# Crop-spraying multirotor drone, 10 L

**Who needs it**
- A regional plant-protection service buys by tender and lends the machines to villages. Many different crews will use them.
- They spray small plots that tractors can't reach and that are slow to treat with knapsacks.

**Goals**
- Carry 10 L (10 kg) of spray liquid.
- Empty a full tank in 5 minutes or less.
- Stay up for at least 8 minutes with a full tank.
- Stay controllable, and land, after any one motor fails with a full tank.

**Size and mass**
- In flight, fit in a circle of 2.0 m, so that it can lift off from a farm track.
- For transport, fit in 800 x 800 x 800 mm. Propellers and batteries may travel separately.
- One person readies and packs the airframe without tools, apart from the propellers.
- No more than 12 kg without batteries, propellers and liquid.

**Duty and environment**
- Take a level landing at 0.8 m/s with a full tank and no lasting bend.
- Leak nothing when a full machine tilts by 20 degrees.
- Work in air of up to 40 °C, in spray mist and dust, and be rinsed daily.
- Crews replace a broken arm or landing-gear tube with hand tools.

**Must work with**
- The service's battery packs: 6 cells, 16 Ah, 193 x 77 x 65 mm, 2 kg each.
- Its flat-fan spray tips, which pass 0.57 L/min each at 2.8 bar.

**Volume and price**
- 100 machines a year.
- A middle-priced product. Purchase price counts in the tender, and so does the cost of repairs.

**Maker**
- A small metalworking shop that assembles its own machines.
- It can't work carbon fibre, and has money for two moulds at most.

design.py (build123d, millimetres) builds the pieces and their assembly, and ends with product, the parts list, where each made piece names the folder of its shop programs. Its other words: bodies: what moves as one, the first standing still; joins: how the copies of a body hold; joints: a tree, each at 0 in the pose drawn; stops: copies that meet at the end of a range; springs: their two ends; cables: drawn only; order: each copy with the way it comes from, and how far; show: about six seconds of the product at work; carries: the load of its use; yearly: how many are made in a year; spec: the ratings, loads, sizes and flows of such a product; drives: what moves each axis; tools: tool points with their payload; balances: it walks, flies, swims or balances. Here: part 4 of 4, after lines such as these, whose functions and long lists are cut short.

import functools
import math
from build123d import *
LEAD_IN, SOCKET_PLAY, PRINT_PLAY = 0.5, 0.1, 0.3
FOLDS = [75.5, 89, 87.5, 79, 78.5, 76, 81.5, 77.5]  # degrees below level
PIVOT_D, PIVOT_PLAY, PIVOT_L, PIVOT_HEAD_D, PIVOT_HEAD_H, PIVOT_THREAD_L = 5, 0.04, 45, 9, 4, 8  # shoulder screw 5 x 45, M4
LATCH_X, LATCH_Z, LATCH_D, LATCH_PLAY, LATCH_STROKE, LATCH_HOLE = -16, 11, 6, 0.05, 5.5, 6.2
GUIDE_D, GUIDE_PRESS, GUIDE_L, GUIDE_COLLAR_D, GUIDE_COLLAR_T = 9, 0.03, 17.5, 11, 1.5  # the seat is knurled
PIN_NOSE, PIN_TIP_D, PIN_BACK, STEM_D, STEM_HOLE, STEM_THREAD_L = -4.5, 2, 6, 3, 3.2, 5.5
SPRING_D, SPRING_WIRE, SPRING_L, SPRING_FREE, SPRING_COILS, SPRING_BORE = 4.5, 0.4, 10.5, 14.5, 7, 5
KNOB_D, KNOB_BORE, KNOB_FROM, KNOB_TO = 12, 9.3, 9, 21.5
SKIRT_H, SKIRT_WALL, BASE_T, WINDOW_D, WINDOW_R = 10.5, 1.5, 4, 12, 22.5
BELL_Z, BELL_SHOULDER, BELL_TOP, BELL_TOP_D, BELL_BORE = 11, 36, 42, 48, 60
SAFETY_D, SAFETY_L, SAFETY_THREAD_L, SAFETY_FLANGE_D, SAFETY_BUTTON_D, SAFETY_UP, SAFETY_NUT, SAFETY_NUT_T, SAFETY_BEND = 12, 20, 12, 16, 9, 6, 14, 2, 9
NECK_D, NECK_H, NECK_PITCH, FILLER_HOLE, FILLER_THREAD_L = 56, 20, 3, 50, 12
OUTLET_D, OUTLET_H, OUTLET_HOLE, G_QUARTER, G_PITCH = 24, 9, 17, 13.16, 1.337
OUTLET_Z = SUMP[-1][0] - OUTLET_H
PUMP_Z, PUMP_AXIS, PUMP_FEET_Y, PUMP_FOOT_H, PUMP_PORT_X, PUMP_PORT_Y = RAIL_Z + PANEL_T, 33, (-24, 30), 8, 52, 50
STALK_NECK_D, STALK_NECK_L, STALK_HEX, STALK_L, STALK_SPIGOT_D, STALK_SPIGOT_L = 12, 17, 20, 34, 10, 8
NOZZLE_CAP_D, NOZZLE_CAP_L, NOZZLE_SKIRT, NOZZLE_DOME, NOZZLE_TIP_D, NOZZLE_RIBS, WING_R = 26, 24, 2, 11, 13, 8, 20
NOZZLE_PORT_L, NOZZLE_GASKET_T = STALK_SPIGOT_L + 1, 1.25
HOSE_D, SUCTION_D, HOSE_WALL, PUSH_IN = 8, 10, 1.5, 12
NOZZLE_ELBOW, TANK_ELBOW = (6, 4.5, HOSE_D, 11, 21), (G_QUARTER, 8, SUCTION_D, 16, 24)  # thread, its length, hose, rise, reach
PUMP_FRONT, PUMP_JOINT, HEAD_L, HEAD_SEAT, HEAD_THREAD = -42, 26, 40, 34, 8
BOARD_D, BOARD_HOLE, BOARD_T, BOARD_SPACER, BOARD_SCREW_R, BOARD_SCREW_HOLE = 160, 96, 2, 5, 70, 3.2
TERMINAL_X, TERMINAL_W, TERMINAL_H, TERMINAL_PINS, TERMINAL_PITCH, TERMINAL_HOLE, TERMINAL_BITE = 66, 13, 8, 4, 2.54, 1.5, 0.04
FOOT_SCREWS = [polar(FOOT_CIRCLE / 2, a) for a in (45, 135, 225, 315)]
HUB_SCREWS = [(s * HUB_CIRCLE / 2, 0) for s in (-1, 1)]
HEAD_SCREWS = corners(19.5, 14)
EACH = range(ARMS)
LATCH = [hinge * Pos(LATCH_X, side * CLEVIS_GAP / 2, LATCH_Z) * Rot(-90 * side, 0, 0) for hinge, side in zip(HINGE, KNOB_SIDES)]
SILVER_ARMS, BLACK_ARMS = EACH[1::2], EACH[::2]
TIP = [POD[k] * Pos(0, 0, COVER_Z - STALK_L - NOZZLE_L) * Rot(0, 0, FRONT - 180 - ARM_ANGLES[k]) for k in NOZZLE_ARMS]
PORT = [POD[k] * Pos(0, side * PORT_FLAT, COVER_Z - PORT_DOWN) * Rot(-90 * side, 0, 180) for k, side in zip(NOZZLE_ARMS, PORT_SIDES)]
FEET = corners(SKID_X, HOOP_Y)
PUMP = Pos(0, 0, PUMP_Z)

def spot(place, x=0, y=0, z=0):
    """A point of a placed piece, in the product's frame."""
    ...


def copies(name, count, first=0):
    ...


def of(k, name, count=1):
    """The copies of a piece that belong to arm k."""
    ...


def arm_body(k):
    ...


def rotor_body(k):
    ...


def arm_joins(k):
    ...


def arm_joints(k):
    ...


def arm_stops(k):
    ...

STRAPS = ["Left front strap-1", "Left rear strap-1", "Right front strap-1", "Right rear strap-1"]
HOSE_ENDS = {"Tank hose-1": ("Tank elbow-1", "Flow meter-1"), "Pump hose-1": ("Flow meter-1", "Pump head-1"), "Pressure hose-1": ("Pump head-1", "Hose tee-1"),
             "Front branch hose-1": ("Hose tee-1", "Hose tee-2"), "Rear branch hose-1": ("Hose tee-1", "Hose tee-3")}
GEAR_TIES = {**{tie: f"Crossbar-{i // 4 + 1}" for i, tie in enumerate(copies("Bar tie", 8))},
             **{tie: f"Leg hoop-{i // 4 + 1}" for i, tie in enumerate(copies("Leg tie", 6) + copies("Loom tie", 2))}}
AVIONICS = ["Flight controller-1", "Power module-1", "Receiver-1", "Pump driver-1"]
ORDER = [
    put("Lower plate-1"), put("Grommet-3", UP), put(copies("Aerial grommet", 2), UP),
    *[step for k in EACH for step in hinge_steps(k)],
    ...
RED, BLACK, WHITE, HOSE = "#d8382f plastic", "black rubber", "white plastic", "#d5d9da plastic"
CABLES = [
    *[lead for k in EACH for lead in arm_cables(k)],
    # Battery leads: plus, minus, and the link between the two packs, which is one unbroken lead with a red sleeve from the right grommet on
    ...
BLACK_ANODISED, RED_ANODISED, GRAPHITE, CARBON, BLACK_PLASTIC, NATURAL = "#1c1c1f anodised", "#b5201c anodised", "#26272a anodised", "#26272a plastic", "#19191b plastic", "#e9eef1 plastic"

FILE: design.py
ALUMINIUM, STRONG_ALUMINIUM, STAINLESS, PIN_STEEL, LAMINATE = "aluminium 6061-T6", "aluminium 7075-T6", "stainless steel 303", "stainless steel 420", "phenolic laminate"
MOTOR_UNIT = "brushless outrunner motor 5515, 24 slots, 28 poles, 170 rpm/V, 44.4 V 28 A, balanced"
PUMP_MOTOR = "pump motor 12 V 45 W with eccentric and rubber feet"
SAFETY_UNIT = "sealed latching push switch M12 x 1, red, with nut"
ROOT_RIVET, POD_RIVET = "blind rivet ISO 15983 3.2 x 8, stainless", "blind rivet ISO 15983 3.2 x 6, stainless"
LARGE_WASHER, TIE = "large washer ISO 7093 M5", "cable tie 4 x 150, black for sunlight"
CAP_UNIT = "vented screw cap M56 x 3 with a breather valve, which opens inward at 5 mbar and outward at 50 mbar"
NOZZLE_UNIT = "spray nozzle with anti-drip valve, filter and flat-fan tip 110-015 under a clamping cap"


def made(name, material, finish, folder=None, **more):
    return {name: {"folder": folder or name.lower().replace(" ", "_"), "material": material, "finish": finish, **more}}


def bought(name, what, finish, grams, material="PA6", **more):
    return {name: {"bought": what, "finish": finish, "grams": grams, "material": material, **more}}


def thread(male, d, pitch, start, end):
    return [{"male": male, "d": d, "pitch": pitch, "from": [0, 0, start], "to": [0, 0, end]}]


def m3_holes(places, start, end):
    return [{"male": False, "d": 3, "pitch": 0.5, "from": [x, y, start], "to": [x, y, end]} for x, y in places]


# Blackened A2 stainless, against the spray. All nuts have nylon inserts; screws in tapped metal, and the latch knobs, go on with medium thread locker
FASTENERS = {
    "ISO7380 M3x8": ["Cover screw"], "ISO7380 M3x10": ["Lower screw", "Upper screw", "Anchor screw"], "ISO7380 M3x14": ["Board screw"],
    "ISO7380 M3x16": ["Cross screw"], "ISO7380 M5x8": ["Lug screw"], "ISO7380 M5x10": ["Post screw"], "ISO7380 M5x12": ["Stalk screw"], "ISO10642 M3x8": ["Motor screw"],
    "ISO4762 M3x10": ["Hub screw", "Mast screw"], "ISO4762 M3x12": ["Tee screw"], "ISO4762 M3x20": ["Rail bolt"],
    "ISO4762 M3x25": ["Skid bolt", "Hoop screw"], "ISO4762 M3x35": ["Bar bolt"], "ISO4762 M3x40": ["Head screw"], "ISO4762 M4x16": ["Pump screw"], "ISO4762 M5x10": ["Tank bolt"],
    "ISO10511 M3": ["Tee nut", "Skid nut", "Cross nut", "Bar nut", "Rail nut", "Mast nut", "Board nut", "Floor nut"], "ISO10511 M4": ["Pivot nut", "Pump nut"],
}

product = {
    "name": "Eight-rotor folding crop sprayer, 10 L",
    "yearly": 100,
    "pieces": {
        **made("Lower plate", STRONG_ALUMINIUM, GRAPHITE), **made("Upper plate", STRONG_ALUMINIUM, GRAPHITE),
        **made("Side panel", LAMINATE, CARBON), **made("Front panel", LAMINATE, CARBON), **made("Pump rail", LAMINATE, CARBON),
        **made("Spacer post", ALUMINIUM, BLACK_ANODISED), **made("Tank post", ALUMINIUM, BLACK_ANODISED),
        **made("Clevis", ALUMINIUM, BLACK_ANODISED), **made("Clevis left", ALUMINIUM, BLACK_ANODISED), **made("Arm root", ALUMINIUM, BLACK_ANODISED),
        **made("Pressure pad", ALUMINIUM, BLACK_ANODISED), **made("Pivot spacer", ALUMINIUM, BLACK_ANODISED),
        **made("Latch guide", STAINLESS, "stainless steel"), **made("Latch pin", PIN_STEEL, "stainless steel", threads=thread(True, 3, 0.5, KNOB_TO, KNOB_TO - STEM_THREAD_L)),
        **made("Latch spring", "stainless steel 304", "stainless steel"), **made("Latch knob", ALUMINIUM, RED_ANODISED, threads=thread(False, 3, 0.5, GUIDE_L, KNOB_TO)),
        **made("Arm tube", STRONG_ALUMINIUM, GRAPHITE), **made("Motor pod", ALUMINIUM, BLACK_ANODISED), **made("Pod cover", "PA6-GF30", BLACK_PLASTIC),
        **made("Silver hub", ALUMINIUM, "aluminium", "hub"), **made("Black hub", ALUMINIUM, BLACK_ANODISED, "hub"),
        **made("Leg hoop", ALUMINIUM, BLACK_ANODISED), **made("Hoop saddle", ALUMINIUM, BLACK_ANODISED), **made("Hoop clamp", ALUMINIUM, BLACK_ANODISED), **made("Skid", STRONG_ALUMINIUM, BLACK_ANODISED),
        **made("Crossbar", STRONG_ALUMINIUM, BLACK_ANODISED), **made("Skid tee", "PA12", BLACK_PLASTIC), **made("Skid sleeve", "rubber EPDM", "#38393b plastic"),
        **made("Skid cap", ALUMINIUM, RED_ANODISED), **made("Cross clamp", "PA12", BLACK_PLASTIC), **made("Cross clamp left", "PA12", BLACK_PLASTIC),
        **made("Cross cap", "PA12", BLACK_PLASTIC), **made("Bar clamp", "PA12", BLACK_PLASTIC),
        **made("Tank", "HDPE", NATURAL), **made("Filler neck", "HDPE", NATURAL, threads=thread(True, NECK_D, NECK_PITCH, NECK_H, NECK_H - FILLER_THREAD_L)),
        **made("Outlet boss", "HDPE", NATURAL), **made("Strainer", "PA12", WHITE), **made("Nozzle stalk", ALUMINIUM, BLACK_ANODISED),
        **made("Mast base", ALUMINIUM, BLACK_ANODISED), **made("Mast", STRONG_ALUMINIUM, "#55524e anodised"), **made("Antenna tray", ALUMINIUM, BLACK_ANODISED),
        **made("Distribution board", "FR4", "green plastic"),
        **{name: {"bought": f"{size} stainless", "finish": "blackened steel"} for size, names in FASTENERS.items() for name in names},
        **bought("Root rivet", ROOT_RIVET, "blackened steel", 0.6, "stainless steel 304", set=True), **bought("Pod rivet", POD_RIVET, "blackened steel", 0.6, "stainless steel 304", set=True),
        "Pivot washer": {"bought": "ISO7089 M5 A2", "finish": "blackened steel"}, "Lug washer": {"bought": "DIN137 M5 A2", "finish": "stainless steel"},
        **bought("Pivot pin", "hex-socket shoulder screw 5 x 45, M4, hardened stainless", "stainless steel", 9, PIN_STEEL, threads=thread(True, 4, 0.7, -PIVOT_L - PIVOT_THREAD_L, -PIVOT_L)),
        **bought("Disc springs", "pre-stacked pack of four disc springs DIN 6796 M5 in series, stainless, 6.2 long when free", "blackened steel", 2.8, "stainless spring steel 301"),
        **bought("Pivot bush", "PTFE-lined bronze bush 5 x 7 x 8", "brass", 1.2, "phosphor bronze"),
        **bought("Friction washer", "phenolic friction washer 16 x 5.2 x 0.5", "#3a2f28 plastic", 0.1, LAMINATE),
        **bought("Root lead bush", "nylon snap bush for a 14 mm hole", BLACK_PLASTIC, 0.2), **bought("Pod lead bush", "nylon snap bush for a 10 mm hole", BLACK_PLASTIC, 0.2),
        **bought("Motor base", MOTOR_UNIT, BLACK_ANODISED, 53, ALUMINIUM, threads=m3_holes(FOOT_SCREWS, 0, BASE_T)), **bought("Phase bush", MOTOR_UNIT, BLACK_PLASTIC, 0.15),
        **bought("Motor bell", MOTOR_UNIT, BLACK_ANODISED, 80, ALUMINIUM, threads=m3_holes(HUB_SCREWS, BELL_TOP, BELL_SHOULDER)),
        **bought("Stator", MOTOR_UNIT, "copper", 145, "copper"), **bought("Magnet ring", MOTOR_UNIT, "steel", 55, "mild steel S235"),
        **bought("Speed controller", "potted brushless speed controller 12S 40 A, aluminium top", BLACK_PLASTIC, 28), **bought("Phase plug", "MR30 three-pole cable plug 30 A", "yellow plastic", 1.5),
        **bought("Thermal pad", "soft thermal gap pad 26 x 8 x 2, 3 W/mK, adhesive on both sides", "grey rubber", 1.2, "silicone"),
        **bought("Pump motor", PUMP_MOTOR, "#2d3136 paint", 290, "mild steel S235", threads=[
            {"male": False, "d": 3, "pitch": 0.5, "from": [x, PUMP_JOINT, PUMP_AXIS + z], "to": [x, PUMP_JOINT - HEAD_THREAD, PUMP_AXIS + z]} for x, z in HEAD_SCREWS]),
        **bought("Pump rotor", PUMP_MOTOR, "steel", 120, "steel C45"), **bought("Pump head", "diaphragm pump head 3.5 L/min, 6 bar, with pressure switch 10 A", "#aab3b8 plastic", 100, "PP"),
        **bought("Nozzle body", NOZZLE_UNIT, BLACK_PLASTIC, 18, "acetal (POM)", threads=thread(False, STALK_SPIGOT_D, 1, 0, -NOZZLE_PORT_L)),
        **bought("Nozzle gasket", "flat gasket 9 x 4 x 1.25", BLACK, 0.1, "rubber FKM"), **bought("Cap gasket", "flat gasket 55.5 x 46 x 2", BLACK, 2.8, "rubber FKM"),
        **bought("Nozzle cap", NOZZLE_UNIT, "#1fa872 plastic", 6, "acetal (POM)"),
        **bought("Nozzle elbow", "push-in swivel elbow M6 with sealing ring, for 8 mm hose", BLACK_PLASTIC, 6, "acetal (POM)", threads=thread(True, 6, 1, 0, -NOZZLE_ELBOW[1])),
        **bought("Tank elbow", "push-in swivel elbow G1/4 with sealing ring, for 10 mm hose", "#1d2433 plastic", 12, "acetal (POM)", threads=thread(True, G_QUARTER, G_PITCH, 0, -TANK_ELBOW[1])),
        **bought("Hose tee", "push-in tee for 8 mm hose", BLACK_PLASTIC, 9, "acetal (POM)"),
        **bought("Flow meter", "turbine flow meter 0.3 to 6 L/min, 5 V, for 10 mm hose", BLACK_PLASTIC, 28, "acetal (POM)"),
        **bought("Safety switch", SAFETY_UNIT, RED_ANODISED, 7, ALUMINIUM, threads=thread(True, SAFETY_D, 1, 0, -SAFETY_THREAD_L)),
        **bought("Switch nut", SAFETY_UNIT, "steel", 1, "brass C360", threads=thread(False, SAFETY_D, 1, 0, SAFETY_NUT_T)),
        **bought("Tank hose", "PU hose 10 x 7, 160 long", HOSE, 8, "TPU"), **bought("Pump hose", "PU hose 10 x 7, 130 long", HOSE, 7, "TPU"),
        **bought("Pressure hose", "PU hose 8 x 5, 210 long", HOSE, 7, "TPU"), **bought("Front branch hose", "PU hose 8 x 5, 36 long", HOSE, 2, "TPU"),
        **bought("Rear branch hose", "PU hose 8 x 5, 120 long", HOSE, 5, "TPU"),
        **bought("Tank cap", CAP_UNIT, BLACK_PLASTIC, 20, "PP", threads=thread(False, NECK_D, NECK_PITCH, -FILLER_THREAD_L, 0)), **bought("Cap valve", CAP_UNIT, BLACK, 0.3, "rubber FKM"),
        **bought("Tank washer", LARGE_WASHER, "stainless steel", 1.4, "stainless steel 304"), **bought("Stalk washer", LARGE_WASHER, "stainless steel", 1.4, "stainless steel 304"),
        **bought("Cable tie", TIE, BLACK_PLASTIC, 0.7, flexible=True), **bought("Bar tie", TIE, BLACK_PLASTIC, 0.3, flexible=True), **bought("Leg tie", TIE, BLACK_PLASTIC, 0.3, flexible=True),
        **bought("Loom tie", TIE, BLACK_PLASTIC, 0.4, flexible=True), **bought("Relief tie", TIE, BLACK_PLASTIC, 0.2, flexible=True),
        **bought("Tie anchor", "screw-down nylon saddle for a tie, 16 high", BLACK_PLASTIC, 1.5),
        **bought("Antenna", "satellite antenna with compass, 5 V", WHITE, 40, "ASA"),
        **{name[:-2]: {"bought": "hook-and-loop battery strap 20 x 400 with buckle", "finish": "#1d1f24 plastic", "material": "fabric", "grams": 7} for name in STRAPS},
        **bought("Grommet", "split grommet for a 22 mm hole, bore 15", BLACK, 2.3, "rubber EPDM"), **bought("Panel grommet", "split grommet for an 8 mm hole", BLACK, 0.5, "rubber EPDM"),
        **bought("Aerial grommet", "split grommet for an 8 mm hole, bore 2", BLACK, 0.3, "rubber EPDM"),
        **bought("Ring lug", "crimp ring lug M5 for 8 AWG", "steel", 3, "copper"),
        **bought("Board terminal", "press-fit power terminal M5, 16 pins, 240 A", "steel", 10, "brass C360", threads=thread(False, 5, 0.8, TERMINAL_H, LEAD_IN)),
        **bought("Red plug", "AS150 battery plug 150 A, female, red", "#d8382f plastic", 10), **bought("Black plug", "AS150 battery plug 150 A, female, black", BLACK_PLASTIC, 10),
        **bought("Red link plug", "AS150 battery plug 150 A, male, red", "#d8382f plastic", 10), **bought("Black link plug", "AS150 battery plug 150 A, male, black", BLACK_PLASTIC, 10),
        **bought("Board spacer", "aluminium spacer 7 x 5, tapped M3", "aluminium", 0.4, ALUMINIUM, threads=thread(False, 3, 0.5, 0, BOARD_SPACER)),
        **bought("Arm socket", "XT30PW-F board socket 30 A", "yellow plastic", 1.3), **bought("Arm plug", "XT30U-M cable plug 30 A", "yellow plastic", 1),
        **bought("Flight controller", "flight controller with inertial sensors and barometer, 5 V 3 W", "#2b2d33 paint", 85, ALUMINIUM),
        **bought("Power module", "power module 44.4 V to 5 V 3 A", "#2b2d33 paint", 40, ALUMINIUM),
        **bought("Receiver", "radio receiver 2.4 GHz, 5 V, with two aerials on coaxial leads", BLACK_PLASTIC, 15, "ABS"),
        **bought("Pump driver", "pump speed controller 44.4 V to 12 V 6 A", "#2b2d33 paint", 25, ALUMINIUM),
        **bought("Status lamp", "status lamp module 5 V 0.3 W", "#23233a plastic", 3, "PC"),
    },
    "bodies": {
        "frame": ["Lower plate-1"],
        **{f"latch {k + 1}": of(k, "Latch pin") + of(k, "Latch knob") for k in EACH},
        **{f"arm {k + 1}": arm_body(k) for k in EACH},
        **{f"rotor {k + 1}": rotor_body(k) for k in EACH},
        "pump rotor": ["Pump rotor-1"],
    },
    "joins": [
        *[join for k in EACH for join in arm_joins(k)],
        *[[name, "Lower plate-1", "glue"] for name in AVIONICS], ["Status lamp-1", "Front panel-1", "glue"],  # foam tape that peels off
        *[[f"Antenna-{n}", f"Antenna tray-{n}", "glue"] for n in (1, 2)],  # foam tape too
        *[[strap, "Upper plate-1", "tie"] for strap in STRAPS],  # buckled round the plate between two slots
        *[[f"{name}-{i + 1}", f"Leg hoop-{i // 2 + 1}", "clamp"] for name in ("Hoop saddle", "Hoop clamp") for i in range(4)],
        *[[f"Skid tee-{i + 1}", f"Leg hoop-{i // 2 + 1}", "clamp"] for i in range(4)],
        *[[f"{name}-{i + 1}", f"Skid-{1 if FEET[i][0] > 0 else 2}", "glue"] for i in range(4) for name in ("Skid sleeve", "Skid cap")],
        *[[f"{name}-{n}", f"Leg hoop-{3 - n}", "clamp"] for name in ("Cross clamp", "Cross clamp left") for n in (1, 2)],
        *[[f"Cross cap-{i + 1}", f"Leg hoop-{2 - i % 2}", "clamp"] for i in range(4)],
        *[[f"Bar clamp-{i + 1}", f"Crossbar-{i // 2 + 1}", "clamp"] for i in range(4)],
        ["Outlet boss-1", "Tank-1", "weld"], ["Filler neck-1", "Tank-1", "weld"],  # spun in by friction
        *[[hose, port, "press"] for hose, ports in HOSE_ENDS.items() for port in ports],  # the fitting's toothed collet grips the hose and its O-ring seals it
        *[[tie, tube, "tie"] for tie, tube in GEAR_TIES.items()], *[[f"Relief tie-{n}", f"Tie anchor-{n}", "tie"] for n in (1, 2)],
        *[[terminal, "Distribution board-1", "press"] for terminal in copies("Board terminal", 2)],
        *[[f"{a}-{n}", f"{b}-{n}", "glue"] for n in (1, 2) for a, b in (("Mast", "Mast base"), ("Antenna tray", "Mast"))],
    ],
    "joints": [
        *[joint for k in EACH for joint in arm_joints(k)],
        {"name": "pump", "type": "hinge", "on": "frame", "moves": "pump rotor", "at": spot(PUMP, z=PUMP_AXIS), "axis": [0, 1, 0]},
    ],
    "stops": [stop for k in EACH for stop in arm_stops(k)],
    "springs": [{"copy": f"Latch spring-{k + 1}", "from": [f"latch {k + 1}", spot(LATCH[k], z=PIN_BACK)], "to": ["frame", spot(LATCH[k], z=PIN_BACK + SPRING_L)]} for k in EACH],
    # With a 19 inch propeller 0.75 N m gives 30 N, an eighth of the take-off weight, and 1.5 N m twice that; the propellers are off
    "drives": [
        *[{"joint": f"rotor {k + 1}", "by": of(k, "Stator") + of(k, "Magnet ring"), "rated": 0.75, "peak": 1.5, "speed": 35400} for k in EACH],
        {"joint": "pump", "by": ["Pump motor-1", "Pump rotor-1"], "rated": 0.1, "peak": 0.25, "speed": 18000},
    ],
    "tools": [{"on": "Tank-1", "at": [0, 0, 420], "payload_kg": 10}],
    "balances": True,  # it flies
    "carries": [{"on": ["Tank-1"], "newtons": 100}, {"on": ["Upper plate-1"], "newtons": 40}],
    # Supply rails:
    #   44.4 V, 70 A in hover and 200 A for seconds: two 6-cell 16 Ah packs in series, by four AS150 plugs and 8 AWG leads straight to the distribution board's terminals.
    #     Both ends of the link are male, and each pack has one female plug only (the left one its minus, the right one its plus), so that the link cannot short a pack.
    #     The plugs are the isolator; the radio disarms the motors; the power module reports the voltage, and the flight controller lands before the packs run low.
    #   44.4 V, 9 A each and 25 A at peak: a 30 A fuse on the board for each arm, so that a short stops one rotor only; XT30 plugs and 14 AWG pairs to the eight 40 A speed controllers.
    #     From each, an MR30 plug and three 14 AWG phase leads to its stator, 13 A in hover and 27 A at peak.
    #   12 V, 4 A: pump driver, behind a 3 A fuse on the board; a pair down the right front leg to the pump motor, plus by way of the head's pressure switch, which opens at 6 bar.
    #   5 V, 3 A: power module, behind a 1 A fuse on the board, to the flight controller, which feeds receiver, status lamp, both antennas and the flow meter through their own leads.
    # Signals: one lead from the flight controller to each speed controller and one to the pump driver; the receiver has an aerial on each side of the tank. The motors have no brakes or encoders.
    #   The safety switch closes its contact to let the motors start; the flight controller heeds it only while they stand still.
    "cables": CABLES,
    "order": ORDER,
    "show": [
        {"move": {f"latch {k + 1}": LATCH_STROKE for k in EACH}, "seconds": 0.4},
        {"move": {f"fold {k + 1}": -FOLDS[k] for k in EACH}, "seconds": 2.2},
        {"move": {f"latch {k + 1}": 0 for k in EACH}, "seconds": 0.4},
        {"move": {**{f"rotor {k + 1}": 1800 if k in SILVER_ARMS else -1800 for k in EACH}, "pump": 1800}, "seconds": 3, "steady": True},
    ],
    # Loads: a hinge at peak thrust, and the spray line at the pump's cut-out. Flows: to the pump and from a nozzle's elbow on; pump and long hoses lie between
    "spec": {"grams": 9600, "volts": 44.4, "watts": 3100, "loads": [{"joint": "fold 6", "newton_metres": 29}, {"in": "Nozzle stalk-1", "bar": 6}], "flows": [
        {"of": "water", "bar": 0, "in": [0, 0, OUTLET_Z + OUTLET_H + 1], "out": spot(PUMP, PUMP_PORT_X - PUSH_IN - 2, PUMP_PORT_Y, PUMP_AXIS), "bore": 5},
        {"of": "water", "bar": 3, "in": spot(PORT[0], NOZZLE_ELBOW[4] - PUSH_IN - 1, 0, NOZZLE_ELBOW[3]), "out": spot(TIP[0], z=2 - NOZZLE_CAP_L), "bore": 1},
    ]},
}
